**Sewer pipe inspection crawler**

Drainage contractors need to see the inside of main sewers without sending anyone in. They lower a wheeled, tethered crawler down a manhole and drive it along the pipe. They steer it past deposits and look at joints, cracks and side connections with a camera that can be raised, turned and panned. The picture must stay level while the camera rises, and the camera must keep its height if the power fails.

We are a small firm that builds such machines to order, one contractor at a time. Customers expect repairs between jobs and a machine that lasts for years, so this is a premium product: reliability comes before price, but tooling must pay for itself on small numbers. We have our own machine shop and assembly bench. Nearby suppliers offer casting, sheet work, welding, moulding, printing, gear cutting, rubber, coating and electronics.

The crawler works in sewage, grit and standing water. It must run on the surface unit and tether that customers already own: 100 m long, 9.2 mm thick, 2.3 ohm there and back, with an aramid strength layer.

| Need | Target or limit |
|---|---|
| Volume | 60 a year |
| Pipe bore | 450 to 900 mm |
| Lens height | on the pipe's centre line, over that whole range |
| Travel, at the tether's far end | at least 15 m/min |
| Steady pull | at least 100 N |
| View | endless turning about the pipe's axis; pan 100° each way; both at least 25°/s |
| Mass | at most 30 kg, for two people |
| Supply at the surface | 48 V, 210 W at rated load, never over 8 A |
| Pull on tether or recovery rope | 1,470 N |
| Pull on the hoisting point | 730 N |
| Sealing | IP68; each sealed room tested at 1 bar |
| Air temperature | -10 to 50 °C |

# The design

**What the pipe asks of the lens**

The tyres' outer edges stand 120.5 mm from the middle, so on a curved invert the machine rides up. In a 450 mm pipe the centre line lies √(225² − 120.5²) = 190 mm above the tyres' ground plane; in a 900 mm pipe it lies 434 mm above. The lens therefore wants a travel of about 245 mm, starting very low.

A telescopic mast on the 153 mm deck loses. With two stages it is at least 120 mm tall when closed, and half the 108 mm head comes on top, so the lens starts near 330 mm. A single swinging arm folds lower, but tilts the picture by its whole swing.

I choose a parallelogram: four links of 332 mm that keep the camera carrier level. From 2° to 56° it moves the lens from 246 to 509 mm. That covers pipes from about 550 mm upward. In smaller ones the lens sits high, 56 mm above centre at 450 mm. A lower pivot would need a lower deck, and the drive train fills the hull beneath it. So the carrier must hang the head 56 mm lower, for 190 to 453 mm, and about 70 mm farther forward, or the head would strike the lower links and the carrier's foot the nose plug. That brings the centre of mass 5 × 70 / 22 = 16 mm forward; balance, on slopes and on the hoist bail, and the lamp hose's way have to be worked out.

**Wheels and drive in a shallow hull**

Each side has its own motor, so the crawler steers by speed difference and can correct itself when it climbs the pipe wall. Steered wheels would need swing room and more seals.

Three axles a side stand 112.5 mm apart, 72.5 mm up. The outer four carry 145 mm disc wheels outside their 80 mm base wheels. With discs on, the middle wheels hang clear of the ground, and the full weight rests on four driven wheels.

Equal gears in line would need a pitch radius of 28 mm. Their tips would come within 3 mm of the belly's outside, which leaves too little for a floor. So the axles have 28 teeth of module 1.5, and 50-tooth idlers sit 16 mm higher. The axle gears then clear the inner floor by 3.5 mm.

A 73 W motor at 10,700 rpm drives through 63:1 and a 15:45 bevel pair, 189:1 in all. It gives 65 mN m, or 12 N m at the wheels before losses, against 5 N m rated and 8 N m peak. Both sides pull 2 × 5 / 0.0725 = 138 N. At 48 V the wheels turn at 57 rpm, or 26 m/min. I estimate 4.3 A at rated load; the tether drops 10 V of the 48, which leaves about 20 m/min.

If the whole 22 kg lands on one wheel, the outer 6002 bearing sees 216 × 61.75 / 15 = 890 N, well inside its static rating of 2,850 N. Axles are stainless and the spur gears case-hardened 16MnCr5.

**Holding the arm without power**

Carrier, head and lamp weigh about 5 kg, so the lift needs 5 × 9.81 × 0.332 = 16 N m, and about 19 with links and hoses. A 20 W gearmotor of 246:1 turns a single-start worm against a 33-tooth bronze wheel, rated at 27 N m and 7°/s. The worm's lead angle is 4.8°, so friction above about 0.08 holds the arm. With a spur gearbox, a brake alone would hold the arm. Grease can take friction below 0.08 and let 5 kg sink onto a hand, so the worm too must be backed by a power-off brake on the lift motor. Only 16 mm are free beneath that, so a shorter, slower motor must make room. Its torque and ratio, and a brake short enough, have to be worked out.

At rated torque the worm's thrust is 27 / 0.0248 = 1,090 N; an angular contact bearing at its foot takes it, and a smaller one on top takes the reverse. The shaft drives both upper links by squares, so the links come off without disturbing its seals.

**A head that turns without end**

The head runs on a fixed hollow neck in two 6805 bearings. A twelve-way slip ring in the neck's bore carries power and picture; a cable loop would limit the turns. Two alike 3 W gearmotors of 400:1 drive rotation and pan through 18:45 teeth, 1,000:1 in all, for 36°/s free and 30°/s rated. The panned camera, about 0.8 kg some 12 mm off the axis, needs 0.1 N m of the 1 N m available for rotation. Seal drag takes the rest and must be measured. The camera pans 110° each way, with a hard stop just beyond.

**Keeping sewage out**

Hull, head and lamp are separate nitrogen-filled rooms, so one leak does not drown all three. At 1 bar the lid is pushed up with 332 × 93 × 0.1 = 3.1 kN, or 190 N on each of its 16 M4 screws. Axles pass two O-rings and a lip seal. Every hose nipple is potted round its lead, so a cut hose floods only itself.

**Pulling a stuck machine out**

The electrical coupling should not carry the rescue. The tether's aramid is potted in a sleeve, which the rear end of the plug's shell holds to an aluminium yoke, and the recovery rope pulls a 10 mm stainless bail on the same yoke. Four stainless pillars lead both pulls past the plug's contacts and nut into a stainless tail block. In a pull along the pipe each pillar's 6.2 mm neck sees 368 / 30 = 12 MPa of plain tension. A pull straight up is worse. Two pillars side by side would take it in bending, with 1,470 × 0.058 / 2 = 43 N m at each foot, or about 160 MPa in the 14 mm section and more at the thread. So they stand in two rows, 28 mm apart in height, and the yoke ties them into a frame. Above and below, 36 mm are free between them, where finger and thumb turn the coupling nut.

The tail block's weight also helps balance. With the arm down, 5 kg lies about 280 mm ahead of the front axle, and 17 kg lies about 150 mm behind it. That puts the centre of mass some 50 mm behind the axle, with steel ballast in the tail; once the head is moved forward, some 35 mm are left.

**Sixty a year**

This number does not repay casting dies or a large mould, and a welded hull would need its bearing seats machined afterwards anyway. Hull, lid, lift housing and head are milled or turned from 6061. Each side's axle and idler seats are cut in one set-up, so the gear centres need no adjustment. Flat plates are laser-cut. The inner gear cover, with its ducts and lead combs, is printed in PA12. Tyres are pressed in simple two-part moulds.

Motors, bevel gears, worm set, bearings, seals, slip ring, zoom camera and connector inserts are bought.

**Leads, assembly and service**

Inside the hull the long leads press into combs above the gears. The camera line leaves at the nose, follows a stainless tube along the right side and crosses to the arm by hose.

Idlers and axle units go into the bare hull first. The bulkhead with both motors slides in through the open front and stops on a pin. Ballast, gear cover and board follow, then nose and tail. The lift is built on the lid, which closes the hull; arm, head and wheels follow, and the tether and a fresh desiccant come last. A disc comes off by one screw and leaves its base wheel tight. The camera unplugs behind the head.

**Check against the brief**

- Bore 450 to 900 mm: the folded head clears a 450 mm crown by about 115 mm. The hose loop behind it stands higher and is to be tested.
- Lens on centre: missed below about 550 mm; met from there to 900 mm.
- Level picture: met by the four links, but for the play in their bushes: 3 × 0.06 mm over the 36 mm between the folded links, or 0.3°.
- Height kept without power: missed until the lift motor has its brake, since the greased worm holds only while its friction stays above about 0.08; then to be tested under vibration.
- Travel: met by calculation, about 20 m/min at the far end against 15.
- Pull: met at the drives, 138 N. Grip on slime is to be tested, since 100 N needs a friction of 0.46. If it falls short, ballast must be added; at 30 kg, 0.34 is enough.
- View: endless turning and 110° each way, against 100°, are met; the 30°/s, against 25, is to be tested cold, against the seals' drag.
- Mass: met by estimate, 22 kg against 30; to be weighed.
- Supply: 48 × 4.3 = 206 W at rated load, and 7.6 A with both drives at their limit. Both are estimates, to be tested. They lie below 210 W and 8 A by under a tenth, so neither is shown; the motors' currents have to be measured and, if need be, the bridges' 3 A limits lowered.
- Customers' tether and surface unit: the 9.2 mm tether fits its grommet; its cores and the unit's signals still have to be asked of the buyer.
- Tether and rope, 1,470 N: to be proof-tested. In a pull along the pipe the bail is the weak piece, at an estimated 137 MPa against a yield of 205. In a full pull straight up on the bail each pillar takes 1,470 × 0.032 / (2 × 0.028) = 840 N along it, and 368 × 0.026 = 9.6 N m at its foot. Over the 7 mm to its shoulder's edge that adds 1,370 N, so the neck sees about 74 MPa. The tether, pulled up at its sleeve's end, brings the neck to about 137 MPa, also against 205, and the tail's lower M5 screws, of class A2-70, to about 210 against 450.
- Hoist, 730 N: to be proof-tested. An 8 mm stainless bail on the lid, close to the centre of mass with the arm down, sees 730 / (2 × 50) = 7 MPa in its legs. A thin hook also bends its bow with about 3.6 N m, or 72 MPa against a yield of 205, and about 93 inside its curve. In 6 mm rod that would be about 205, which leaves nothing in hand above people in a manhole. The manifold on the folded arm clears the thicker rod by 1.9 mm. The bow, the welds and the M4 threads in the lid are what the test must prove.
- IP68 and 1 bar: to be tested on every machine. The head's neck has only a lip seal, and common ones take about 0.5 bar; one rated for 1 bar must be specified.
- -10 to 50 °C: to be tested.
- 60 a year: not shown. The processes suit small numbers, but shop hours and the tyre moulds' payback have to be worked out; unit cost is not costed.
- Years of use: no life is worked out yet for seals, worm and slip ring; that needs the yearly hours, which the buyer must give.

The drives have no brake. Gearing and, while there is power, shorted windings hold the crawler on a slope, and it may creep. That stays open: the slope they hold has to be worked out, and drive brakes added if sewers are steeper.

**A lens too high, and an arm that may sink**

The model that follows has neither the lift motor's brake nor the lower head yet. Both hold up its release: the brake keeps the arm from sinking, the lower head serves the smallest pipes.

design.py (build123d, millimetres) builds the pieces and their assembly, and ends with product, the parts list, where each made piece names the folder of its shop programs. Its other words: bodies: what moves as one, the first standing still; joins: how the copies of a body hold; joints: a tree, each at 0 in the pose drawn; loops: pins that close a linkage; couples: gears, screws, belts and cables; rolls: how it runs on the floor; cables: drawn only; order: each copy with the way it comes from, and how far; show: about six seconds of the product at work; along: threaded on before the wire is fixed; bends: pressed aside as the other moves; yearly: how many are made in a year; spec: the ratings, loads, sizes and flows of such a product; drives: what moves each axis; tools: tool points with their payload; tolerances: datums, sizes and fits that matter, by piece. Part 1 of 5:

FILE: design.py
"""Sewer inspection crawler: six driven stub axles, a parallelogram lift and a pan-and-rotate camera head."""

from math import acos, asin, atan, atan2, cos, degrees, hypot, pi, radians, sin, sqrt, tan

from build123d import *

# The nose points to -x and the left side is -y. The right side mirrors the left

UP, DOWN, FORE, AFT, LEFT, RIGHT = (0, 0, 1), (0, 0, -1), (-1, 0, 0), (1, 0, 0), (0, -1, 0), (0, 1, 0)
SIDES = (-1, 1)  # left, right
CUT = Mode.SUBTRACT
ON, UNDER = (Align.CENTER, Align.CENTER, Align.MIN), (Align.CENTER, Align.CENTER, Align.MAX)

# ---- Fastener, seal and fit standards
PITCH = {2: 0.4, 2.5: 0.45, 3: 0.5, 4: 0.7, 5: 0.8, 6: 1, 8: 1.25, 10: 1, 12: 1.5, 22: 1, 24: 1.5, 30: 1.5, 52: 1}
CLEARANCE = {2: 2.4, 2.5: 2.9, 3: 3.4, 4: 4.5, 5: 5.5, 6: 6.6, 8: 9}
CAP_HEAD = {2: 3.8, 2.5: 4.5, 3: 5.5, 4: 7, 5: 8.5, 6: 10, 8: 13}
COUNTERBORE = {2.5: 5, 3: 6, 4: 8, 5: 10}
HEX_KEY = {2: 1.3, 2.5: 2, 3: 2.5, 4: 3, 5: 4, 6: 5, 8: 6}
SUNK_HEAD = 2.24  # ISO 10642 head, in diameters
GROOVE = {1.5: (2, 1.2), 2: (2.6, 1.55)}  # width and depth for each cord
RING_LEAD, RING_LEAD_ANGLE = 1.2, 20  # ISO 3601-2 lead-in for a shaft that is pushed through a ring; its edges are rounded by tumbling
EDGE_BREAK = 0.3  # on milled edges that a hand meets
PRESS, SEAT, SLIP = 0.03, 0.01, 0.04  # on the shaft's diameter
UNDERSIZE, RING_GRIP = 0.02, 0.01  # off a hole in which a dowel, or a bearing's outer ring, is pressed
KEY, KEY_SEAT, KEY_RISE = 5, 3, 2.3  # DIN 6885: width, depth in the shaft, depth in the hub
B6002, B6900, B7200, B708, B6903, B6805, B6801, B6800 = (15, 32, 9), (10, 22, 6), (10, 30, 9), (8, 22, 7), (17, 30, 7), (25, 37, 7), (12, 21, 5), (10, 19, 5)
AXLE_SEAL, LIFT_SEAL, NECK_SEAL = (15, 26, 7), (17, 28, 6), (28, 38, 7)
AXLE_CLIP, PIN_CLIP, DRIVE_CLIP = (12, 23, 1.3), (8, 16, 1), (7, 14, 0.9)  # DIN 6799: groove, outside, thickness
PORT, NIPPLE_HEX, NIPPLE_END, HOSE_BORE = 12, 9, 19, 9  # hose ports: thread, height of the hexagon, end and diameter of the tail
NIPPLE_THREAD, NIPPLE_BORE, PORT_EXTENSION = 8, 7, 11
LAMP_LEAD, CAMERA_LEAD, MOTOR_LEAD = 2.5, 4, 4

# ---- Hull and lid
AXLE_Z, WHEELBASE = 72.5, 225
AXLES_X = (-WHEELBASE / 2, 0, WHEELBASE / 2)
HULL_FRONT, HULL_REAR, HULL_HALF = -146, 218, 56
BELLY, HULL_TOP, DECK, DECK_CHAMFER = 40, 134, 153, 9
ROOM_HALF, ROOM_FRONT, ROOM_REAR, FLOOR, ROOM_R = 44, -121, 206, 46.5, 10.5
WINDOW_TOP, WINDOW_END, WINDOW_R = 122, -104, 5.5  # the hull's open front
RIB_X, RIB_TOP, RIB_HALF, BOARD_RIB, SHELF_X, SHELF_TOP = (-50, -23), 54, 23, 10, 142, 56
SEAL_LAND = 2.3  # from a room's wall to the middle of its cord
LID_FRONT, LID_HALF, SCREW_Y, LID_SEAT = -134, 57, 51, 144
LID_SCREWS = [(x, s * SCREW_Y) for s in SIDES for x in range(-125, 176, 50)] + [(213, s * 15) for s in SIDES]
LID_POCKETS = ((-117, -80, 13), (-80, 122, 7), (122, 202, 13))  # from, to, depth
TIE_SCREWS = [(s * SCREW_Y, z) for s in SIDES for z in (62, 118)]
PLATE_T, PLATE_SIZE = 1.5, (81, 90)
FRONT_PLATE_X, LID_PLATE_X, LID_PLATE_LENGTH = -175, -102, 63
FRONT_PLATE_SCREWS, LID_PLATE_SCREWS = [(x, s * 30) for x in (-30, 30) for s in SIDES], [(-26, 0), (26, 0)]
VALVE_X, FLANK_SPOTS, FLANK_SPOT_SIZE = 185, [(x, 119) for x in (-108, 127)], (8, 1.5)

# ---- Nose
NOSE_X, FRONT_T, NOSE_Z = -216, 16, 95
NOSE_FACE = NOSE_X - FRONT_T
NOSE_ROOM_TOP, SKIRT_Z, SKIRT_IN = 145, 58, 4
BLOCK_SIZE, BLOCK_Y, BLOCK_PORT_Z, BLOCK_SCREWS_Z = (29, 22, 90), 42, -12, (-33, 33)
TIE_SEAT = NOSE_FACE + 4.5
FLANK_SCREWS, BROW_SCREW = [(-183, 140), (-154, 130)], (NOSE_FACE + FRONT_T / 2, 15)
FRONT_FLOOR, PURGE_PORT = 8, (24, 62)
LAMP_INSERT, LAMP_WAY = (12, 8), (-40.2, 7.5)  # the sealed two-pin inserts under the nose block, and the way behind them
SOCKET_D, LAND_D, LAND, MOUTH_D, MOUTH = 54, 46, 8, 26, 12  # the camera socket, at the nose and on the lift's hose; the neck fits either
INSERT_D, SOCKET_INSERT, PIN_INSERT = 20, 14, 10  # keyed six-pin inserts
INSERT_RIB, RIB_SPOT = (2.5, 4), (0, -9.3)  # the rib that clocks an insert in its shell
INSERT_BACK, PIN_FACE = MOUTH + SOCKET_INSERT, 0.2 - MOUTH
PIN_BACK = PIN_FACE + PIN_INSERT
NOSE_SOCKET = 37
SOCKET_SPIGOT, SOCKET_WAY, SOCKET_BOLTS, SOCKET_ANGLES = (22, 4), 16, 16.5, (90, 200, 340)
NOSE_PLUG_D, NOSE_PLUG, CONDUIT_AT = 50, 46, 29
NOSE_HOSE, NOSE_HOSE_AT, NOSE_HOSE_HOLE = 13, 26, 14
NOSE_POTTING = (11, 17, 24)  # from the plug's axis: where the resin starts, the hose starts and the resin ends
CLAMP_D, LUG_TOP, LUG_HALF, CLAMP_SCREW_Z, CLAMP_SLIT = 58, 41, 9, 34, 3
CONDUIT_D, CONDUIT_WALL, CONDUIT_BEND, CONDUIT_Y, CONDUIT_Z, CONDUIT_END, CONDUIT_SEAT = 22, 1.5, 36, 59, 160, -56, 16
CONDUIT_X = NOSE_FACE - NOSE_SOCKET - CONDUIT_AT
CONDUIT_LEAN, CONDUIT_DROP = degrees(atan2(CONDUIT_Y, CONDUIT_Z - NOSE_Z)), hypot(CONDUIT_Y, CONDUIT_Z - NOSE_Z)
END_BLOCK_X, END_BLOCK_SCREWS = (-66, -40), [(-60, 139.5), (-46, 139.5)]

# ---- Tail
TETHER_Z, TAIL_SIZE, TAIL_SEAT, CHEEK_T = 112, (32, 106, 48), 13.6, 4
TAIL_FACE = HULL_REAR + TAIL_SIZE[0]
TAIL_SCREWS = [(s * 40, z) for s in SIDES for z in (-16, 16)]
TAIL_CHEEK = [(0.5, 41), (34, 31), (34, -41), (8, -48), (0.5, -42)]
CHEEK_SCREWS, CHEEK_EYE = [(8, 0), (24, 0)], (10, 29)
TETHER_SOCKET, YOKE_AT, YOKE_T, YOKE_SIZE = 26, 26, 12, (72, 44)
TETHER_MOUTH, TETHER_KEY, TETHER_FLATS, NUT_REACH = (25, 14), (4, 11.5), 34, 9  # the key enters before the nut's thread, and both before the pins
PILLAR_D, PILLAR_Y, PILLAR_Z, PILLAR_THREAD, PILLAR_STUD, PILLAR_NECK, PILLAR_TAP = 14, 25, 14, 8, 13, 2.5, 15
TOW_D, TOW_Z, TOW_LEG, TOW_ANGLE, TOW_BENDS, TOW_TILT = 10, 0, 26, 20, (20, 15, 20), 5.8
TOW_EYE, TOW_TAPER, TOW_BORE, TOW_PLAY = (4, 19.6, 20), 12, 9, 0.15  # each end is hammered flat: thickness, width and length
TOW_HALF = YOKE_SIZE[0] / 2 + TOW_PLAY + TOW_EYE[0] / 2
TOW_PIN, TOW_PIN_THREAD, TOW_PIN_HEAD, TOW_TAP = (8, 6), (6, 11), (13, 5.5), 12.6  # ISO 7379 shoulder screw: diameters and lengths
TETHER_SLEEVE, TETHER_D = 66, 9.2

# ---- Axles and wheels; stations are distances from the middle plane
AXLE_D, AXLE_END, STUB_START, DRIVE_START = 15, 96, 32.9, 18.8
GEAR_AT, GEAR_WIDTH, BEARINGS_AT, WHEEL_KEY_AT = 35.5, 8, (46, 61), 85.5
COLLAR_AT, BEARING_END = [station + B6002[2] for station in BEARINGS_AT]
AXLE_SEAT, AXLE_LAND = AXLE_D + SEAT, AXLE_D - SEAT  # tight in the bearings, a push fit in gears and hub
SPIGOT_D, FLANGE_D, FLANGE_T, CARRIER_END, AXLE_RINGS_AT = 39, 56, 5, 85, (71.5, 75)
CARRIER_BOLTS, CARRIER_PHASE = 23.5, 30
HUB_D, HUB_AT, WHEEL_BOLTS, DRIVE_PIN = 46, 86, 17.5, 5
HUB_COAT = 0.04  # left on the hub's diameters for its hard anodising, which covers bore and keyway too
BASE_TYRE, BASE_RIM, BASE_FROM, BASE_FACE, BASE_KNOBS = 80, 62, 81, 104, 28
TYRE, RIM, DISC, DISC_FACE, KNOBS = 145, 129, 133, 122, 48
RIM_LIP, KNOB_HEIGHT = 1.5, 2.5
BOLT_FOOT, BOLT_HEAD, BOLT_FLATS, BOLT_TAP = 84, 115, 11, 10.6  # the bolt that holds a base wheel and takes the disc's screw

# ---- Drive train
MODULE, AXLE_TEETH, IDLER_TEETH, BACKLASH = 1.5, 28, 50, 0.08
IDLER_X = WHEELBASE / 4
IDLER_RISE = sqrt((MODULE * (AXLE_TEETH + IDLER_TEETH) / 2) ** 2 - IDLER_X**2)
IDLER_PIN_D, IDLER_HEAD_D, IDLER_HEAD_AT, IDLER_RING_AT, IDLER_SHOULDER = 12, 18, 54, 50, GEAR_AT + B6900[2]
BEVEL_MODULE, BEVEL_TEETH, PINION_TEETH, BEVEL_FACE, BEVEL_AT = 1, 45, 15, 7, 23
DRIVE_CLIP_AT = BEVEL_AT - 0.25  # end play for the two gears on the middle axle
MOTOR_Y, BULKHEAD_X, BULKHEAD_T, BULKHEAD_HALF, BULKHEAD_TOP = 16.5, -49, 25, 31, 86
PINION_BEARINGS = (-BULKHEAD_X - BULKHEAD_T, 38)  # from the axle
MOTOR_BOLTS, MOTOR_PILOT, MOTOR_LENGTH = 13, 16, 123
BULKHEAD_SCREWS, BULKHEAD_PINS, GUIDE_PIN, GUIDE_RISE = [(-40.5, 0), (-32.5, 0)], [(-46, 0), (-26.5, 0)], (3, 8), 3
BALLAST_X, BALLAST_SIZE, BALLAST_SCREWS = 172, (66, 86, 15), [(-17, 0), (17, 0)]
BOARD_X, BOARD_T, BOARD_POST = 137, 1.6, 25
DRIVE_BOARD, DRIVE_BOARD_HOLES = (134, 62), [(x, s * y) for x, y in ((-61, 19), (61, 26)) for s in SIDES]
DRIVE_BOARD_Z = SHELF_TOP + BOARD_POST
DRIVE_PLUGS = {"tether": (56, -8), "signals": (56, 7), "camera": (-60, 7.5), "lift": (-60, -7.5), "left": (8, -26), "right": (8, 26), "encoder": (-45, 26), "lamp": (-47, -26.5)}
GUARD_X, GUARD_Z, GUARD_HALF, GUARD_WALL, GUARD_GAP = (-119, 64.5, 138), (SHELF_TOP, 97.5, 133.5), 33.2, 1.5, 0.5  # the gear cover: front, board bay, rear; bay, duct, top
WELL_WIDTH, COMBS_X, COMB_T, DUCT_Z = 33, (-114, -60, -6, 48), 3, 107
DUCT_LANES = {"lamp": (-25, LAMP_LEAD), "left": (-19, MOTOR_LEAD), "camera": (19, CAMERA_LEAD), "right": (25, MOTOR_LEAD)}

# ---- Lift
LINK, LINK_WIDTH, LINK_T, LINK_Y, LIFT_ANGLE, LIFT_RANGE = 332, 28, 8, 38, 46, (2, 56)
PIVOT_X, PIVOT_Z, STAGGER_X, STAGGER_Z = 67, 203, -41, -35
RUN, RISE = LINK * cos(radians(LIFT_ANGLE)), LINK * sin(radians(LIFT_ANGLE))
UPPER_SPACERS, LOWER_SPACERS, SPACER_D = (163,), (40, 158), 14
PAD, PAD_Y, PAD_FLAT = (15, 15), 16, 5.5  # two buffers under the front spacer, which the folded arm presses 1.5 onto the deck
PIN_D, PIN_LENGTH, PIN_SEAT, BUSH_D, BUSH_LENGTH = 10, 16, 6, 12, 10
TOWER_HALF, TOWER_FRONT, TOWER_REAR, TOWER_TOP, FOOT_X, FOOT_T = 37, 15, 104, 244, (0, 116), 5
TOWER_SCREWS = [(x, s * 32) for x in (7, 111) for s in SIDES]
SHOULDER, SHOULDER_SCREW = (29.5, 14, 198), (21.5, 27)
WORM_MODULE, WORM_TEETH, WORM_D, WORM_WIDTH, WORM_WHEEL_D = 1.5, 33, 18, 14, 53.5
WORM_HELIX = degrees(asin(WORM_MODULE / WORM_D))
WORM_LEAD = pi * WORM_MODULE / cos(radians(WORM_HELIX))
WORM_X = PIVOT_X - (WORM_TEETH * WORM_LEAD / pi + WORM_D) / 2
WORM_HALF, WORM_FOOT, WORM_BEARINGS_Z, LIFT_MOTOR_Z, LIFT_MOTOR_LENGTH = 13, 170, (174, 221), 165, 92
WORM_RELIEF, WORM_SHIM = 16, (22, 30, 0.5)  # the DIN 988 shim is picked for 0.03 of end play
CUP_D, CUP_FLANGE, CUP_BOLTS, LIFT_MOTOR_BOLTS = 32, (46, 4), 19, 9.5
CHAMBER_D, COVER_D, COVER_Y, COVER_BOLTS = 54.5, 67, (31.5, 34), 30
LIFT_SHAFT_D, LIFT_BEARING_AT, LIFT_RING_AT, LIFT_SEAL_AT, SQUARE, SQUARE_END = 17, 15, 23.7, 27, 13, 43.8
SQUARE_CORNERS, LIFT_LAND_END = 15.8, 36  # the squares pass inside the seals' lips, and a cone behind each leads the lip onto its land
CAP_D, CAP_SEAT, CAP_T = 19, 44, 3.5
ENCODER, ENCODER_BOLTS, MAGNET_RING, MAGNET_AT = (33, 46, 2.5), 20.5, (21, 36, 3), 9
WIRE_WAY = (PIVOT_X, 10)
TOWER_SEAL_X, TOWER_SEAL = 43, (72, 53, 12)
TUBE_Y, TUBE_Z, TUBE_D, TUBE_LENGTH, TUBE_THREAD, TUBE_BORE = 19.5, 186, 30, 114, 22, 17.5
BAIL_X, BAIL_D, BAIL_HALF, BAIL_LEG, BAIL_FOOT = -49, 8, 13, 78, (42, 60, 5)
BAIL_SCREWS = [(a * 12, b * 21) for a in SIDES for b in SIDES]
MANIFOLD_S, MANIFOLD_N, MANIFOLD_Y = (60, 92, 124), (-8, 18, 42), (-10, 14, 20)  # along the link, off it, across
LOOP_PORT, THROUGH_PORT, MANIFOLD_SCREWS = (72, 4), (29, 30), (68, 88)
MANIFOLD_SLANT, RISER, SPLICE_ROOM, MANIFOLD_COVER_T = (84, 108), (106, 27), (10, 14), 3
MANIFOLD_COVER_SCREWS = [(-65, -5), (-89, 2), (-78, 30), (-119, 26)]

# ---- Carrier, head and lamp; x from the carrier's front face, z from the head's axis
CARRIER_PIN = (13, -31)
HEAD_X, HEAD_Z = PIVOT_X - RUN - CARRIER_PIN[0], PIVOT_Z + RISE - CARRIER_PIN[1]
CARRIER_T, CARRIER_HALF, CARRIER_FOOT, FOOT_Z = 24, 32, (-38, 19), (-79, -56)
NECK_D, NECK_BORE, NECK_TIP, NECK_BEARINGS, NECK_THREAD, SLEEVE = 34, 12.6, -44, (-25, -42), 30, 48
NECK_WAY, NECK_PLAY, SLEEVE_THREAD, SLEEVE_HOLLOW, SPANNER_HOLE = 19, 0.15, 12, (38, 22), (5, 30)
SLEEVE_SCREW_AT = 17.5
INDEX_PIN, INDEX_X = (4, 30), 2.2
CAMERA_PLUG = 52
HEAD_R, FORK_REAR, FORK_ROOT, FORK_TIP, FLAT_END = 54, -30, -115, -231, -81
CHEEK_IN, CHEEK_OUT, COVER_END, BUMPER, BUMPER_LIP = 31, 42.5, -79, 20, 4
CHEEK_HALF, COVER_START = sqrt(HEAD_R**2 - CHEEK_OUT**2), FORK_TIP + BUMPER_LIP + 0.2
HEAD_BORE, HEAD_BORE_END, MOTOR_ROOM, MOTOR_ROOM_END = 80, -74, (54, 68), -108
BARREL_BORE, BARREL_FROM, CHEEK_POCKET, CAP_POCKET = 100, -42, (-178, -112, 34.5), (30, 13, -17)
CAP_FACE, CAP_INNER, CAP_BOLTS, CAP_SEAT_X, POST_R, POST_PHASE = -10, -38, 44, -24, 33, 15
CAP_R, CAP_RIM_X, RIM_SCREW, RIM_TAP = 48.5, -25, (3, 4), 5.2
PAN_X, PAN_RANGE = -194, 110
HEAD_MODULE, HEAD_TEETH, HEAD_PINION, HEAD_GEAR_T = 0.8, 45, 18, 4
GEAR_STEP, PINION_STEP = HEAD_MODULE * HEAD_TEETH, HEAD_MODULE * (HEAD_TEETH + HEAD_PINION) / 2
PAN_IDLERS_X = (PAN_X + GEAR_STEP, PAN_X + 2 * GEAR_STEP)
PAN_MOTOR_X = PAN_IDLERS_X[1] + PINION_STEP
TRAIN_FLOOR, TRAIN_Z, TRAIN_ROOF, TRAIN_X, TRAIN_HALF = 40, 41, 48.5, (-214, -87), 20
COVER_SCREWS = [(x, s * 26.5) for x in (-210, -150, -90) for s in SIDES]
COVER_SEAT, BUMPER_SCREWS = 44.5, [(s * 16, 36.5) for s in SIDES]
TRUNNION_D, TRUNNION_FOOT, TRUNNION_BORE, TRUNNION_SQUARE, STUD_FOOT, STOP_R = 12, 10, 6, 8, 6, 14
TRUNNION_MOUTHS = (0.8, 2)  # chamfers for the leads, in the camera and in the cheek
PAN_MAGNET, PAN_SENSOR, SENSOR_SEAT, SENSOR_WAY = (6, 2.5), (16, 3.3), 1, (14, 6)
PAN_CORD, PAN_GLAND, PAN_GLAND_AT, PAN_WAY, PAN_RELIEF, PAN_WIPER = 1.78, (15.1, 2.1), 31.8, 12.15, (17, 0.3), (12.05, 24, 0.8)  # for an AS568-014 X-ring
HEAD_MOTOR, HEAD_MOTOR_BOLTS, HEAD_MOTOR_PILOT = (16, 50), 6, 7
RING_BOLTS, MOTOR_PLATE_X, MOTOR_PLATE_T, ROLL_MOTOR_ANGLE = 9.5, -54, 2, 315
HEAD_BOARD_D, HEAD_POST, POST_HOLE = 76, 5, 3.2
HEAD_BOARD_X = MOTOR_PLATE_X - MOTOR_PLATE_T - HEAD_POST
HEAD_PLUGS = {"ring": (0, 13), "rotate": (-21, -6), "pan": (-4, -12), "camera": (-4, -22), "light": (2.5, -29), "angle": (1.5, 20.5)}
SLIP_RING, ROTOR_D, ROTOR_END = (12.4, 22), 5, HEAD_BOARD_X - 2
FILL_CAP, FILL_PORT, BONDED_SEAL = (26, 11), 10, (10.7, 16, 1.5)
HEAD_VALVE, VALVE_SEAT, CAPSULE, CAPSULE_SPOT = 5, 7.5, (16, 14), (-18.5, 8)
CAMERA_SIZE, CAMERA_X, CAMERA_ROOM, TONGUE = (74, 60), (-53, 23, 51), (56, 47), (14.5, 3, 29)  # x from the pan axis
CAMERA_SCREWS = [(a * 32.5, b * 25.5) for a in SIDES for b in SIDES]
BEZEL_D, BEZEL_T, BEZEL_END, WINDOW, WINDOW_AT, BEZEL_NOTCHES = 57, 4, 21, (48, 3), 12, (5, 31, 8)
LIGHT_RING, LIGHT_AT, LIGHT_PLUG, LIGHT_WAY, LENS = (30.4, 43), 7.4, (0, 18.3), 8, (30, 9)  # the diodes round the lens
ZOOM_BLOCK, TRAY_SCREWS, ZOOM_SCREWS = (62, 38, 36), [(24.2, s * 7) for s in SIDES], (18, 38)
LAMP_X, LAMP_BACK_T, LAMP_HOLLOW = (-119, -74), 13, 58
LAMP_OUTLINE = [(66, -20), (74, -32), (74, -68), (32, -117)]
SADDLE = [(TOWER_HALF, FOOT_Z[0]), (TOWER_HALF, -54), (59, -32), (59, -24)]
FINS_X, FIN_GROOVE, FIN_DEPTH = (-109, -101, -93, -85), 2.5, 4
LAMP_ARC, LAMP_SPREAD, LAMP_ROOM, LAMP_FLOOR, LAMP_GLASS, HOOD = 80, 33, 28, -109, (28, 3), (40, 21)
LAMP_SCREWS = [(s * y, z) for s in SIDES for y, z in ((64, -42), (22, -111))]
LAMP_WALLS = [(58, -48), (58, -72), (30, -104.5)]
LAMP_PORT_Z, LAMP_PLUG, LAMP_BOLTS, LAMP_BOLT_SEAT = -70, (0, -73), [(s * 17, -69) for s in SIDES], 3
LAMP_VALVE, LAMP_CAPSULE_SPOT = (-48, 0, FOOT_Z[0]), (20, -85)
LAMP_RIM_X, LAMP_RIM_AT = -70, 10


# ======== Features that many pieces share
def at(point, way=UP, turn=0):
    """A place whose z points along way."""
    return Plane(origin=point, x_dir=RIGHT if abs(way[0]) > 0.9 else AFT, z_dir=way).location * Rot(0, 0, turn)


def polar(radius, angle):
    return radius * cos(radians(angle)), radius * sin(radians(angle))


def circle_of(radius, count, first=0):
    return [polar(radius, first + 360 * k / count) for k in range(count)]


def on_x(x, spots):
    return [(x, y, z) for y, z in spots]


def on_y(y, spots):
    return [(x, y, z) for x, z in spots]


def on_z(z, spots):
    return [(x, y, z) for x, y in spots]


def shifted(spots, u=0, v=0):
    return [(a + u, b + v) for a, b in spots]


def corners(profile):
    """The corners of a turned profile (r, s); a third number is that corner's chamfer."""
    out = []
    for before, here, after in zip(profile[-1:] + profile[:-1], profile, profile[1:] + profile[:1]):
        if len(here) == 2:
            out.append(here)
            continue
        for other in (before, after):
            share = here[2] / hypot(other[0] - here[0], other[1] - here[1])
            out.append((here[0] + (other[0] - here[0]) * share, here[1] + (other[1] - here[1]) * share))
    return out


def turned(profile, axis=Axis.Z, mode=Mode.ADD):
    """Revolves a profile of radii and stations about z or x."""
    with BuildSketch(Plane.XZ) as section:
        Polygon(*[p if axis == Axis.Z else p[::-1] for p in corners(profile)], align=None)
    revolve(section.sketch, axis, mode=mode)


def groove(r, floor, start, width):
    """A groove's four corners in a profile; a negative width runs toward lower stations."""
    return [(r, start), (floor, start), (floor, start + width), (r, start + width)]


def ring_lead(r, start):
    """A seal's lead-in in a profile, which rises from that station to the radius."""
    return [(r - RING_LEAD * tan(radians(RING_LEAD_ANGLE)), start), (r, start + RING_LEAD)]


def break_edges(*faces):
    chamfer(list(dict.fromkeys(edge for face in faces for edge in face.outer_wire().edges())), EDGE_BREAK)


def holes(points, way, d, depth, point=False):
    """Holes in a face that looks along way; with point, a blind one ends in the drill's point."""
    with Locations(*[at(p, way) for p in points]):
        Cylinder(d / 2, depth, align=UNDER, mode=CUT)
        if point:
            with Locations((0, 0, -depth)):
                Cone(0, d / 2, d / 2 / tan(radians(59)), align=UNDER, mode=CUT)


def lead_in(points, way, d, size=0.5):
    with Locations(*[at(p, way) for p in points]):
        Cone(d / 2, d / 2 + size, size, align=UNDER, mode=CUT)


def tapped(points, way, size, depth, point=True):
    """Blind threads, drilled two pitches deeper."""
    holes(points, way, size, depth)
    holes(points, way, size - PITCH[size], depth + 2 * PITCH[size], point)


def counterbored(points, way, size, depth, seat):
    holes(points, way, CLEARANCE[size], depth)
    holes(points, way, COUNTERBORE[size], seat)


def countersunk(points, way, size, depth):
    holes(points, way, CLEARANCE[size], depth)
    with Locations(*[at(p, way) for p in points]):
        Cone(0, SUNK_HEAD * size / 2, SUNK_HEAD * size / 2, align=UNDER, mode=CUT)


def pocket(point, way, size, r, depth):
    with BuildSketch(Plane(at(point, way))) as outline:
        RectangleRounded(*size, r)
    extrude(outline.sketch, amount=-depth, mode=CUT)


def around(size, r):
    """The middle line of the seal round a room: length, width and corner radius."""
    return size[0] + 2 * SEAL_LAND, size[1] + 2 * SEAL_LAND, r + SEAL_LAND


def seal_groove(point, way, loop, cord):
    (length, width, r), (wide, deep) = loop, GROOVE[cord]
    with BuildSketch(Plane(at(point, way))) as band:
        RectangleRounded(length + wide, width + wide, r + wide / 2)
        RectangleRounded(length - wide, width - wide, r - wide / 2, mode=CUT)
    extrude(band.sketch, amount=-deep, mode=CUT)


def ring_groove(point, way, bore, cord=1.5):
    wide, deep = GROOVE[cord]
    with BuildSketch(Plane(at(point, way))) as band:
        Circle((bore + cord + wide) / 2)
        Circle((bore + cord - wide) / 2, mode=CUT)
    extrude(band.sketch, amount=-deep, mode=CUT)


def seat_of(bearing):
    return bearing[1] - RING_GRIP


def keyseat(shaft, start, length):
    with BuildSketch(Plane.YZ.offset(shaft / 2 - KEY_SEAT)) as slot:
        with Locations((0, start + length / 2)):
            SlotOverall(length, KEY, rotation=90)
    extrude(slot.sketch, amount=KEY_SEAT, mode=CUT)


def keyway(bore, start, end):
    with Locations((0, 0, start)):
        Box(bore / 2 + KEY_RISE, KEY, end - start, align=(Align.MIN, Align.CENTER, Align.MIN), mode=CUT)


def flank(module, teeth, backlash):
    """Radius and half angle of a 20 degree involute tooth at its root, and at three places up to its tip."""
    pitch, involute = module * teeth / 2, lambda a: tan(a) - a
    base, root, tip = pitch * cos(radians(20)), pitch - 1.25 * module, pitch + module
    half = lambda r: degrees((pi * module / 2 - backlash) / (2 * pitch) + involute(radians(20)) - involute(acos(min(1, base / r))))
    low = max(base, root + 0.3 * module)
    return [(r, half(r)) for r in (root, low, (low + tip) / 2, tip)]


def gear_outline(module, teeth, backlash=BACKLASH):
    """A spur gear's outline, with a tooth on +x."""
    rows, edges, step = flank(module, teeth, backlash), [], 360 / teeth
    for k in range(teeth):
        a, b = ([polar(r, k * step + s * half) for r, half in rows] for s in SIDES)
        edges += [Edge.make_line(a[0], a[1]), Edge.make_three_point_arc(*a[1:]), Edge.make_three_point_arc(a[3], polar(rows[3][0], k * step), b[3]),
                  Edge.make_three_point_arc(*b[:0:-1]), Edge.make_line(b[1], b[0]),
                  Edge.make_three_point_arc(b[0], polar(rows[0][0], (k + 0.5) * step), polar(rows[0][0], (k + 1) * step - rows[0][1]))]
    return Face(Wire(edges))


def spur_teeth(module, teeth, start, width, backlash=BACKLASH):
    extrude(gear_outline(module, teeth, backlash).moved(Location((0, 0, start))), amount=width, dir=UP)


def meshed(phase, teeth, other, toward):
    """The turn of a gear of other teeth that meshes with one at that phase, and lies toward that angle from it."""
    return toward + 180 + ((toward - phase) * teeth + 180) / other


# ======== Hull, lid and nose
HATCH = (ROOM_REAR - ROOM_FRONT, 2 * ROOM_HALF)
HATCH_X = (ROOM_FRONT + ROOM_REAR) / 2
WINDOW_SIZE, WINDOW_Z = (2 * ROOM_HALF, WINDOW_TOP - FLOOR), (WINDOW_TOP + FLOOR) / 2
NOSE_ROOM, NOSE_ROOM_Z = (2 * ROOM_HALF, NOSE_ROOM_TOP - FLOOR), (NOSE_ROOM_TOP + FLOOR) / 2
AXLES = [(x, AXLE_Z) for x in AXLES_X]
IDLERS = [(s * IDLER_X, AXLE_Z + IDLER_RISE) for s in SIDES]
CARRIER_SCREWS = circle_of(CARRIER_BOLTS, 3, CARRIER_PHASE)
BOARD_POSTS = shifted(DRIVE_BOARD_HOLES, BOARD_X)


def make_hull():
    with BuildPart() as hull:
        with Locations(((HULL_FRONT + HULL_REAR) / 2, 0, BELLY)):
            Box(HULL_REAR - HULL_FRONT, 2 * HULL_HALF, HULL_TOP - BELLY, align=ON)
        chamfer(hull.edges().filter_by(Axis.X).group_by(Axis.Z)[0], 3)
        break_edges(*hull.faces().filter_by(Axis.X), hull.faces().sort_by(Axis.Z)[-1])
        pocket((HATCH_X, 0, HULL_TOP), UP, HATCH, ROOM_R, HULL_TOP - SHELF_TOP)
        pocket(((ROOM_FRONT + SHELF_X) / 2, 0, SHELF_TOP), UP, (SHELF_X - ROOM_FRONT, HATCH[1]), ROOM_R, SHELF_TOP - FLOOR)
        for x, length, top in ((sum(RIB_X) / 2, RIB_X[1] - RIB_X[0], RIB_TOP), (BOARD_POSTS[0][0], BOARD_RIB, SHELF_TOP)):  # for the bulkhead and the board
            with Locations((x, 0, FLOOR)):
                Box(length, 2 * RIB_HALF, top - FLOOR, align=ON)
        pocket((HULL_FRONT, 0, WINDOW_Z), FORE, WINDOW_SIZE, WINDOW_R, WINDOW_END - HULL_FRONT)
        for s in SIDES:
            way, y = (0, s, 0), s * HULL_HALF
            holes(on_y(y, AXLES), way, SPIGOT_D, HULL_HALF - BEARINGS_AT[0] + 0.2)
            holes(on_y(y, AXLES), way, 28, HULL_HALF - ROOM_HALF)
            holes(on_y(y, IDLERS), way, IDLER_PIN_D, HULL_HALF - ROOM_HALF)
            holes(on_y(y, IDLERS), way, IDLER_HEAD_D, HULL_HALF - IDLER_HEAD_AT)  # the pins' heads lie flush
            holes(on_y(y, FLANK_SPOTS), way, *FLANK_SPOT_SIZE)
            lead_in(on_y(y, AXLES), way, SPIGOT_D)
            lead_in(on_y(s * IDLER_HEAD_AT, IDLERS), way, IDLER_PIN_D)
            tapped([p for axle in AXLES for p in on_y(y, shifted(CARRIER_SCREWS, *axle))], way, 4, 8.2)
        tapped(on_z(HULL_TOP, LID_SCREWS), UP, 4, 11.2)
        tapped(on_z(RIB_TOP, BULKHEAD_SCREWS), UP, 4, 9.2)
        holes(on_z(RIB_TOP, BULKHEAD_PINS), UP, GUIDE_PIN[0] - UNDERSIZE, GUIDE_PIN[1] - GUIDE_RISE + 0.6, point=True)
        tapped(on_z(SHELF_TOP, BOARD_POSTS + GUARD_SCREWS), UP, 3, 7)
        tapped(on_z(SHELF_TOP, shifted(BALLAST_SCREWS, BALLAST_X)), UP, 5, 11.3)
        tapped(on_x(HULL_FRONT, TIE_SCREWS), FORE, 4, 9.7)
        tapped(on_x(HULL_REAR, shifted(TAIL_SCREWS, 0, TETHER_Z)), AFT, 5, 7.7)
        holes([(HULL_REAR, 0, TETHER_Z)], AFT, SOCKET_WAY, HULL_REAR - ROOM_REAR)
    return hull.part


def make_lid():
    with BuildPart() as lid:
        with Locations(((LID_FRONT + HULL_REAR) / 2, 0, HULL_TOP)):
            Box(HULL_REAR - LID_FRONT, 2 * LID_HALF, DECK - HULL_TOP, align=ON)
        chamfer(lid.edges().filter_by(Axis.X).group_by(Axis.Z)[-1], DECK_CHAMFER)
        break_edges(*lid.faces().filter_by(Axis.X), lid.faces().sort_by(Axis.Z)[0])
        pocket(((LID_POCKETS[0][0] + LID_POCKETS[2][1]) / 2, 0, HULL_TOP), DOWN, (LID_POCKETS[2][1] - LID_POCKETS[0][0], 84), ROOM_R, LID_POCKETS[1][2])
        for start, end, depth in LID_POCKETS[::2]:
            pocket(((start + end) / 2, 0, HULL_TOP), DOWN, (end - start, 84), ROOM_R, depth)
        seal_groove((HATCH_X, 0, HULL_TOP), DOWN, around(HATCH, ROOM_R), 2)
        seal_groove((TOWER_SEAL_X, 0, DECK), UP, TOWER_SEAL, 2)
        counterbored(on_z(DECK, LID_SCREWS), UP, 4, DECK - HULL_TOP, DECK - LID_SEAT)
        mouths = lid.edges(Select.NEW).filter_by(GeomType.LINE, reverse=True).filter_by_position(Axis.Z, LID_SEAT + 1, DECK + 1)
        chamfer(mouths, EDGE_BREAK)
        holes([(WORM_X, 0, DECK)], UP, CUP_FLANGE[0] + 1, DECK - HULL_TOP)
        holes(on_z(DECK, [WIRE_WAY]), UP, 9, DECK - HULL_TOP)
        holes([(VALVE_X, 0, DECK)], UP, 10, DECK - HULL_TOP)
        tapped(on_z(DECK, TOWER_SCREWS + shifted(BAIL_SCREWS, BAIL_X)), UP, 4, 8.2)
        tapped(on_z(DECK, shifted(LID_PLATE_SCREWS, LID_PLATE_X)), UP, 3, 5.5)
        tapped(on_y(LID_HALF, END_BLOCK_SCREWS), RIGHT, 4, 8.2)
    return lid.part


def nose_section(x):
    half = [(HULL_HALF - SKIRT_IN, BELLY), (HULL_HALF, SKIRT_Z), (HULL_HALF, DECK - DECK_CHAMFER), (HULL_HALF - DECK_CHAMFER, DECK)]
    with BuildSketch(Plane.YZ.offset(x)) as section:
        Polygon(*half, *[(-y, z) for y, z in half[::-1]], align=None)
    return section.sketch


def make_front_housing():
    with BuildPart() as housing:
        extrude(nose_section(NOSE_X), amount=LID_FRONT - 0.3 - NOSE_X)
        with Locations((HULL_FRONT, 0, HULL_TOP + 0.3)):  # its brow reaches over the hull to the lid
            Box(20, 130, 110, align=(Align.MIN, Align.CENTER, Align.MAX), mode=CUT)
        pocket((NOSE_X, 0, WINDOW_Z), FORE, WINDOW_SIZE, ROOM_R, HULL_FRONT - NOSE_X)
        pocket((NOSE_X, 0, NOSE_ROOM_Z), FORE, NOSE_ROOM, ROOM_R, HULL_FRONT - NOSE_X - 6)
        seal_groove((NOSE_X, 0, NOSE_ROOM_Z), FORE, around(NOSE_ROOM, ROOM_R), 2)
        seal_groove((HULL_FRONT, 0, WINDOW_Z), AFT, around(WINDOW_SIZE, WINDOW_R), 2)
        holes(on_x(NOSE_X, TIE_SCREWS), FORE, CLEARANCE[4], HULL_FRONT - NOSE_X)
        tapped(on_z(DECK, shifted(FRONT_PLATE_SCREWS, FRONT_PLATE_X)), UP, 3, 5.3)
        for s in SIDES:
            tapped(on_y(s * HULL_HALF, FLANK_SCREWS), (0, s, 0), 3, 6)
    return housing.part


SOCKET_SCREWS = [polar(SOCKET_BOLTS, angle) for angle in SOCKET_ANGLES]  # unevenly spaced, so that the socket fits one way only
BLOCK_PORT = (-BLOCK_Y, NOSE_Z + BLOCK_PORT_Z)


def facing_fore(spots):
    """Spots (y, z) as a part that looks forward has them."""
    return [(y, -z) for y, z in spots]


def make_front_plate():
    floor = NOSE_FACE + FRONT_FLOOR
    with BuildPart() as plate:
        extrude(nose_section(NOSE_FACE), amount=FRONT_T)
        pocket((NOSE_X, 0, NOSE_ROOM_Z - 1.5), AFT, (74, NOSE_ROOM[1] - 3), ROOM_R, NOSE_X - floor)
        counterbored(on_x(NOSE_FACE, TIE_SCREWS), FORE, 4, FRONT_T, TIE_SEAT - NOSE_FACE)
        holes([(NOSE_FACE, 0, NOSE_Z)], FORE, SOCKET_SPIGOT[0], FRONT_T)
        countersunk(on_x(floor, shifted(SOCKET_SCREWS, 0, NOSE_Z)), AFT, 4, FRONT_FLOOR)
        ring_groove((NOSE_FACE, 0, NOSE_Z), FORE, 42)
        holes([(NOSE_FACE, *PURGE_PORT)], FORE, PORT, FRONT_FLOOR)
        holes([(NOSE_FACE, *BLOCK_PORT)], FORE, *LAMP_INSERT)
        holes([(NOSE_FACE, LAMP_WAY[0], BLOCK_PORT[1])], FORE, LAMP_WAY[1], FRONT_T)
        ring_groove((NOSE_FACE, *BLOCK_PORT), FORE, 15)
        tapped([(NOSE_FACE, -BLOCK_Y, NOSE_Z + z) for z in BLOCK_SCREWS_Z], FORE, 5, 9.3)
        tapped([(*BROW_SCREW, DECK)], UP, 3, 6)
    return plate.part


def make_nose_block():
    length, width, height = BLOCK_SIZE
    with BuildPart() as block:
        with BuildSketch(Plane.YZ):
            RectangleRounded(width, height, 6)
        extrude(amount=-length)
        counterbored([(-length, 0, z) for z in BLOCK_SCREWS_Z], FORE, 5, length, 7)
        tapped([(-length, 0, BLOCK_PORT_Z)], FORE, PORT, 10.5)
        holes([(-length, 0, BLOCK_PORT_Z)], FORE, 6.5, length)
        holes([(0, 0, BLOCK_PORT_Z)], AFT, *LAMP_INSERT)
    return block.part


def make_deck_plate(length, screws):
    with BuildPart() as plate:
        with BuildSketch():
            RectangleRounded(length, PLATE_SIZE[1], 2)
            with Locations(*screws):
                Circle(CLEARANCE[3] / 2, mode=CUT)
        extrude(amount=PLATE_T)
    return plate.part


def make_front_deck_plate():
    return make_deck_plate(PLATE_SIZE[0], FRONT_PLATE_SCREWS)


def make_lid_deck_plate():
    return make_deck_plate(LID_PLATE_LENGTH, LID_PLATE_SCREWS)


def socket_end(end):
    """The clamp land, mouth and insert seat of a camera socket, from outside in."""
    seat = end - MOUTH
    return [(LAND_D / 2, end, 0.5), (MOUTH_D / 2, end, 1), (MOUTH_D / 2, seat), (INSERT_D / 2, seat, 0.3), (INSERT_D / 2, seat - SOCKET_INSERT)]


def plug_end():
    """The insert seat and sealed spigot of a camera plug, from inside out."""
    r = (MOUTH_D - SLIP) / 2
    return [(INSERT_D / 2, PIN_BACK), (INSERT_D / 2, PIN_FACE, 0.3), (r, PIN_FACE, 0.8), *groove(r, MOUTH_D / 2 - 1.2, -7, 2)]


def rib_slot(face):
    """For the rib of an insert; face is the place of the seat's mouth, and looks out of it."""
    with Locations(face * Pos(*RIB_SPOT)):
        Cylinder(INSERT_RIB[0] / 2, INSERT_RIB[1], align=UNDER, mode=CUT)


NOSE_SOCKET_PROFILE = [(SOCKET_WAY / 2, -SOCKET_SPIGOT[1]), ((SOCKET_SPIGOT[0] - SLIP) / 2, -SOCKET_SPIGOT[1], 0.5), ((SOCKET_SPIGOT[0] - SLIP) / 2, 0), (SOCKET_D / 2, 0, 0.5),
                       (SOCKET_D / 2, NOSE_SOCKET - LAND, 0.5), (LAND_D / 2, NOSE_SOCKET - LAND), *socket_end(NOSE_SOCKET), (SOCKET_WAY / 2, NOSE_SOCKET - INSERT_BACK)]
NOSE_PLUG_PROFILE = [(0, NOSE_PLUG - 8), (INSERT_D / 2 - 1, NOSE_PLUG - 8), (INSERT_D / 2 - 1, PIN_BACK), *plug_end(), ((MOUTH_D - SLIP) / 2, 0), (LAND_D / 2, 0, 0.5),
                     (LAND_D / 2, LAND), (NOSE_PLUG_D / 2, LAND, 0.5), (NOSE_PLUG_D / 2, NOSE_PLUG, 2), (0, NOSE_PLUG)]
PLUG_GRIP = (30, 14, 35)
CAMERA_PLUG_PROFILE = [(5.25, 11 - CAMERA_PLUG), (PORT / 2, 11 - CAMERA_PLUG), (PORT / 2, -CAMERA_PLUG), (12, -CAMERA_PLUG, 0.5), (12, -PLUG_GRIP[2]), (PLUG_GRIP[0] / 2, -PLUG_GRIP[2], 1.5),
                       (PLUG_GRIP[0] / 2, -PLUG_GRIP[1]), (19, -PLUG_GRIP[1], 1), (19, -LAND - 1), (LAND_D / 2, -LAND - 1, 1), *socket_end(0), (5.25, -INSERT_BACK)]
SLEEVE_PROFILE = [(SLEEVE_HOLLOW[0] / 2, SLEEVE_HOLLOW[1]), (15.3, SLEEVE_HOLLOW[1]), (15.3, SLEEVE_THREAD), (NECK_THREAD / 2, SLEEVE_THREAD), (NECK_THREAD / 2, 0), (SOCKET_D / 2, 0, 0.5),
                  (SOCKET_D / 2, SLEEVE - LAND, 0.5), (LAND_D / 2, SLEEVE - LAND), (LAND_D / 2, SLEEVE, 0.5), (SLEEVE_HOLLOW[0] / 2, SLEEVE, 0.5)]
NOSE_PLUG_RIB = Rot(0, 0, 90 - CONDUIT_LEAN) * Pos(0, 0, PIN_FACE) * Rot(0, 180, 0)  # upright when the conduit lies on the lid


def make_turned(profile):
    with BuildPart() as piece:
        turned(profile)
    return piece.part


def make_nose_socket():
    with BuildPart() as socket:
        turned(NOSE_SOCKET_PROFILE)
        rib_slot(Pos(0, 0, NOSE_SOCKET - MOUTH))
        tapped(on_z(0, facing_fore(SOCKET_SCREWS)), DOWN, 4, 9.2)
    return socket.part


def make_nose_plug():
    r = NOSE_PLUG_D / 2
    with BuildPart() as plug:
        turned(NOSE_PLUG_PROFILE)
        rib_slot(NOSE_PLUG_RIB)
        holes([(r, 0, CONDUIT_AT)], AFT, CONDUIT_D + 0.1, r - CONDUIT_SEAT)
        holes([(r, 0, CONDUIT_AT)], AFT, 14, r)
        holes([(0, -r, NOSE_HOSE_AT)], LEFT, NOSE_HOSE_HOLE, r)  # the lamp hose is potted in here
    return plug.part


def make_clamp_ring():
    with BuildPart() as ring:
        with BuildSketch() as outline:
            Circle(CLAMP_D / 2)
            Rectangle(2 * LUG_HALF, LUG_TOP, align=(Align.CENTER, Align.MIN))
            fillet([v for v in outline.vertices() if 10 < v.Y < LUG_TOP - 1], 5.5)
            Circle(LAND_D / 2, mode=CUT)
            Rectangle(CLAMP_SLIT, LUG_TOP, align=(Align.CENTER, Align.MIN), mode=CUT)
        extrude(amount=LAND - 0.25, both=True)
        counterbored([(-LUG_HALF - 1, CLAMP_SCREW_Z, 0)], FORE, 4, LUG_HALF + 1, 4)
        holes([(0, CLAMP_SCREW_Z, 0)], FORE, 4, LUG_HALF + 1)
    return ring.part


def bent(d, path, wall=0):
    """Rod or tube along a path in the xy plane."""
    with BuildSketch(Plane(path @ 0, z_dir=path % 0)) as section:
        Circle(d / 2)
        if wall:
            Circle(d / 2 - wall, mode=CUT)
    sweep(section.sketch, path)


CONDUIT_RUN, CONDUIT_LEG = CONDUIT_END - CONDUIT_X, CONDUIT_DROP - CONDUIT_SEAT


def make_conduit():
    with BuildPart() as conduit:
        with BuildLine() as path:
            FilletPolyline((CONDUIT_RUN, 0), (0, 0), (0, -CONDUIT_LEG), radius=CONDUIT_BEND)
        bent(CONDUIT_D, path.wire(), CONDUIT_WALL)
    return conduit.part


def make_conduit_block():
    start, end = END_BLOCK_X
    inner, outer, top = LINK_Y + LINK_T + 0.7, CONDUIT_Y + 13, CONDUIT_Z + 18
    with BuildPart() as block:
        with BuildSketch(Plane.YZ.offset(start)) as section:
            Polygon((LID_HALF, HULL_TOP), (outer, HULL_TOP), (outer, top - 5), (outer - 5, top), (inner, top), (inner, DECK + 2.5), (LID_HALF, DECK - DECK_CHAMFER + 1.2), align=None)
            fillet(section.vertices().sort_by_distance((LID_HALF, DECK - DECK_CHAMFER, 0))[0], 4.2)
        extrude(amount=end - start)
        holes([(start, CONDUIT_Y, CONDUIT_Z)], FORE, CONDUIT_D + 0.1, CONDUIT_END - start + 0.5)
        holes([(end, CONDUIT_Y, CONDUIT_Z)], AFT, PORT, end - start - 1)
        counterbored(on_y(outer, END_BLOCK_SCREWS), RIGHT, 4, outer - LID_HALF, 6)
    return block.part


# ======== Tail and tether coupling
PILLARS = [(s * PILLAR_Y, row * PILLAR_Z) for s in SIDES for row in SIDES]
TOW_SEATS = [((s * YOKE_SIZE[0] / 2, TOW_Z, YOKE_T / 2), (s, 0, 0)) for s in SIDES]


def make_tail_block():
    """In steel: it takes the tether's pull, and its weight keeps the tail down."""
    length, width, height = TAIL_SIZE
    with BuildPart() as block:
        Box(*TAIL_SIZE, align=(Align.MIN, Align.CENTER, Align.CENTER))
        holes([(length, 0, 0)], AFT, 24, 13)
        holes([(length, 0, 0)], AFT, 22.5, length)
        ring_groove((0, 0, 0), FORE, 28)
        ring_groove((length, 0, 0), AFT, 28)
        counterbored(on_x(length, TAIL_SCREWS), AFT, 5, length, length - TAIL_SEAT)
        tapped(on_x(length, PILLARS), AFT, PILLAR_THREAD, PILLAR_TAP)
        for s in SIDES:
            tapped(on_y(s * width / 2, CHEEK_SCREWS), (0, s, 0), 5, 9.3)
    return block.part


def make_tail_cheek():
    with BuildPart() as cheek:
        with BuildSketch() as outline:
            Polygon(*TAIL_CHEEK, align=None)
            fillet(outline.vertices(), 1.5)
            with Locations(*CHEEK_SCREWS, CHEEK_EYE):
                Circle(CLEARANCE[5] / 2, mode=CUT)
        extrude(amount=CHEEK_T)
    return cheek.part


TETHER_FACE = TETHER_SOCKET - TETHER_MOUTH[1]  # where the inserts meet; the O-ring lies round the pin insert
TETHER_SOCKET_PROFILE = [(SOCKET_WAY / 2, -11), (12, -11, 1.2), (12, -2.5), (10.8, -2.5), (10.8, 0), (18, 0, 0.5), (18, 7, 0.5), (13.8, 7), (13.8, 10), (15, 10), (15, TETHER_SOCKET, 1.2),
                         (TETHER_MOUTH[0] / 2, TETHER_SOCKET, 0.4), (TETHER_MOUTH[0] / 2, TETHER_FACE - GROOVE[1.5][1]), (INSERT_D / 2, TETHER_FACE - GROOVE[1.5][1]),
                         (INSERT_D / 2, TETHER_FACE - PIN_INSERT), (SOCKET_WAY / 2, TETHER_FACE - PIN_INSERT)]
SHELL_END, SHELL_SPIGOT, SHELL_FLANGE = YOKE_AT + YOKE_T + 14, TETHER_MOUTH[0] - 0.1, 28
SHELL_PROFILE = [(6, SOCKET_INSERT - TETHER_MOUTH[1]), (INSERT_D / 2, SOCKET_INSERT - TETHER_MOUTH[1]), (INSERT_D / 2, -TETHER_MOUTH[1]), (SHELL_SPIGOT / 2, -TETHER_MOUTH[1], 0.3),
                 (SHELL_SPIGOT / 2, -TETHER_KEY[1]), (SHELL_FLANGE / 2, -TETHER_KEY[1], 0.5), (SHELL_FLANGE / 2, 5), (12.5, 5), (12.5, YOKE_AT, 0.3), (11, YOKE_AT), (11, YOKE_AT + YOKE_T - 1),
                 (10.2, YOKE_AT + YOKE_T - 1), (10.2, YOKE_AT + YOKE_T + 1), (11, YOKE_AT + YOKE_T + 1), (11, SHELL_END, 0.8), (6, SHELL_END)]

COUPLING_NUT_PROFILE = [(15, -NUT_REACH), (18.5, -NUT_REACH, 1), (18.5, 15, 1.5), (12.6, 15, 0.3), (12.6, 5), (15.3, 5), (15.3, 1), (15, 1)]
PILLAR_LENGTH = TETHER_SOCKET + YOKE_AT
PILLAR_PROFILE = [(0, -PILLAR_STUD), (PILLAR_THREAD / 2, -PILLAR_STUD, 0.9), (PILLAR_THREAD / 2, -PILLAR_NECK), (3.1, -PILLAR_NECK), (3.1, 0), (PILLAR_D / 2, 0, 0.3), (PILLAR_D / 2, PILLAR_LENGTH, 0.3), (0, PILLAR_LENGTH)]
TETHER_SLEEVE_PROFILE = [(11, 0), (21, 0, 1), *groove(21, 19, 12, 4), *groove(21, 19, 22, 4), (21, 46), (10, TETHER_SLEEVE), (4.75, TETHER_SLEEVE, 0.8), (4.75, 36), (8.5, 19), (11.3, 19), (11.3, 15), (11, 15)]


def keyed_round(d, key):
    """A circle with a key that stands toward +y."""
    with BuildSketch() as outline:
        Circle(d / 2)
        Rectangle(key, d / 2 + 4, align=(Align.CENTER, Align.MIN))
        fillet([v for v in outline.vertices() if 1 < v.Y < d / 2], 1.6)
    return outline.sketch


def flats(across, start, length):
    """Two flats for a spanner."""
    with Locations(*[(s * (across / 2 + 5), 0, start) for s in SIDES]):
        Box(10, 2 * across, length, align=ON, mode=CUT)


def make_tether_socket():
    """The crawler's dead side: its pins lie deep in the mouth."""
    with BuildPart() as socket:
        turned(TETHER_SOCKET_PROFILE)
        extrude(Pos(0, 0, TETHER_SOCKET) * keyed_round(TETHER_MOUTH[0], TETHER_KEY[0] + 0.1), amount=TETHER_KEY[1] + 0.5, dir=DOWN, mode=CUT)
        rib_slot(Location((0, 0, TETHER_FACE), (0, 0, 180)))
        flats(TETHER_FLATS, 0, 8)
    return socket.part


def make_tether_shell():
    """The tether's live side, with the sockets."""
    with BuildPart() as shell:
        turned(SHELL_PROFILE)
        with BuildSketch():
            Circle(SHELL_FLANGE / 2 + 1)
            add(keyed_round(SHELL_SPIGOT, TETHER_KEY[0]), mode=CUT)
        extrude(amount=TETHER_KEY[1], dir=DOWN, mode=CUT)
        rib_slot(Location((0, 0, -TETHER_MOUTH[1]), (180, 0, 0)))
    return shell.part


def make_yoke_pillar():
    """Four take the pull of tether and rope past the coupling into the tail block; their two rows stand up to an upward pull."""
    with BuildPart() as pillar:
        turned(PILLAR_PROFILE)
        tapped([(0, 0, PILLAR_LENGTH)], UP, PILLAR_THREAD, PILLAR_TAP)
        flats(PILLAR_D - 2, PILLAR_LENGTH - 24, 8)
    return pillar.part


def make_coupling_nut():
    return make_turned(COUPLING_NUT_PROFILE)


def make_tether_sleeve():
    """The tether's aramid is potted in its cone."""
    return make_turned(TETHER_SLEEVE_PROFILE)


def make_tether_yoke():
    with BuildPart() as yoke:
        with BuildSketch():
            RectangleRounded(*YOKE_SIZE, 14)  # round enough for the tow bail to swing past
            Circle(11.15, mode=CUT)
            with Locations(*PILLARS):
                Circle(CLEARANCE[PILLAR_THREAD] / 2, mode=CUT)
        extrude(amount=YOKE_T)
        for point, way in TOW_SEATS:
            tapped([point], way, TOW_PIN_THREAD[0], TOW_TAP)
    return yoke.part


TOW_POINT = TOW_LEG + TOW_HALF / tan(radians(TOW_ANGLE))
TOW_REACH = TOW_POINT - TOW_BENDS[1] * (1 / sin(radians(TOW_ANGLE)) - 1)


def make_tow_bail():
    """It swings on its eyes, about x, into line with the rope; they bear on the yoke's sides, which keep the legs apart."""
    thick, wide, length = TOW_EYE
    neck = length / 2 + TOW_TAPER
    with BuildPart() as bail:
        with BuildLine() as path:
            FilletPolyline((TOW_HALF, neck), (TOW_HALF, TOW_LEG), (0, TOW_POINT), (-TOW_HALF, TOW_LEG), (-TOW_HALF, neck), radius=TOW_BENDS)
        bent(TOW_D, path.wire())
        for s in SIDES:
            with BuildSketch(Plane(at((s * TOW_HALF, length / 2, 0), RIGHT))) as flat:
                Rectangle(thick, wide)
            with BuildSketch(Plane(at((s * TOW_HALF, neck, 0), RIGHT))) as rod:
                Circle(TOW_D / 2)
            loft([flat.sketch, rod.sketch], ruled=True)
            extrude(flat.sketch, amount=-length)
            holes([(s * (TOW_HALF + thick / 2), 0, 0)], (s, 0, 0), TOW_BORE, thick)
    return bail.part
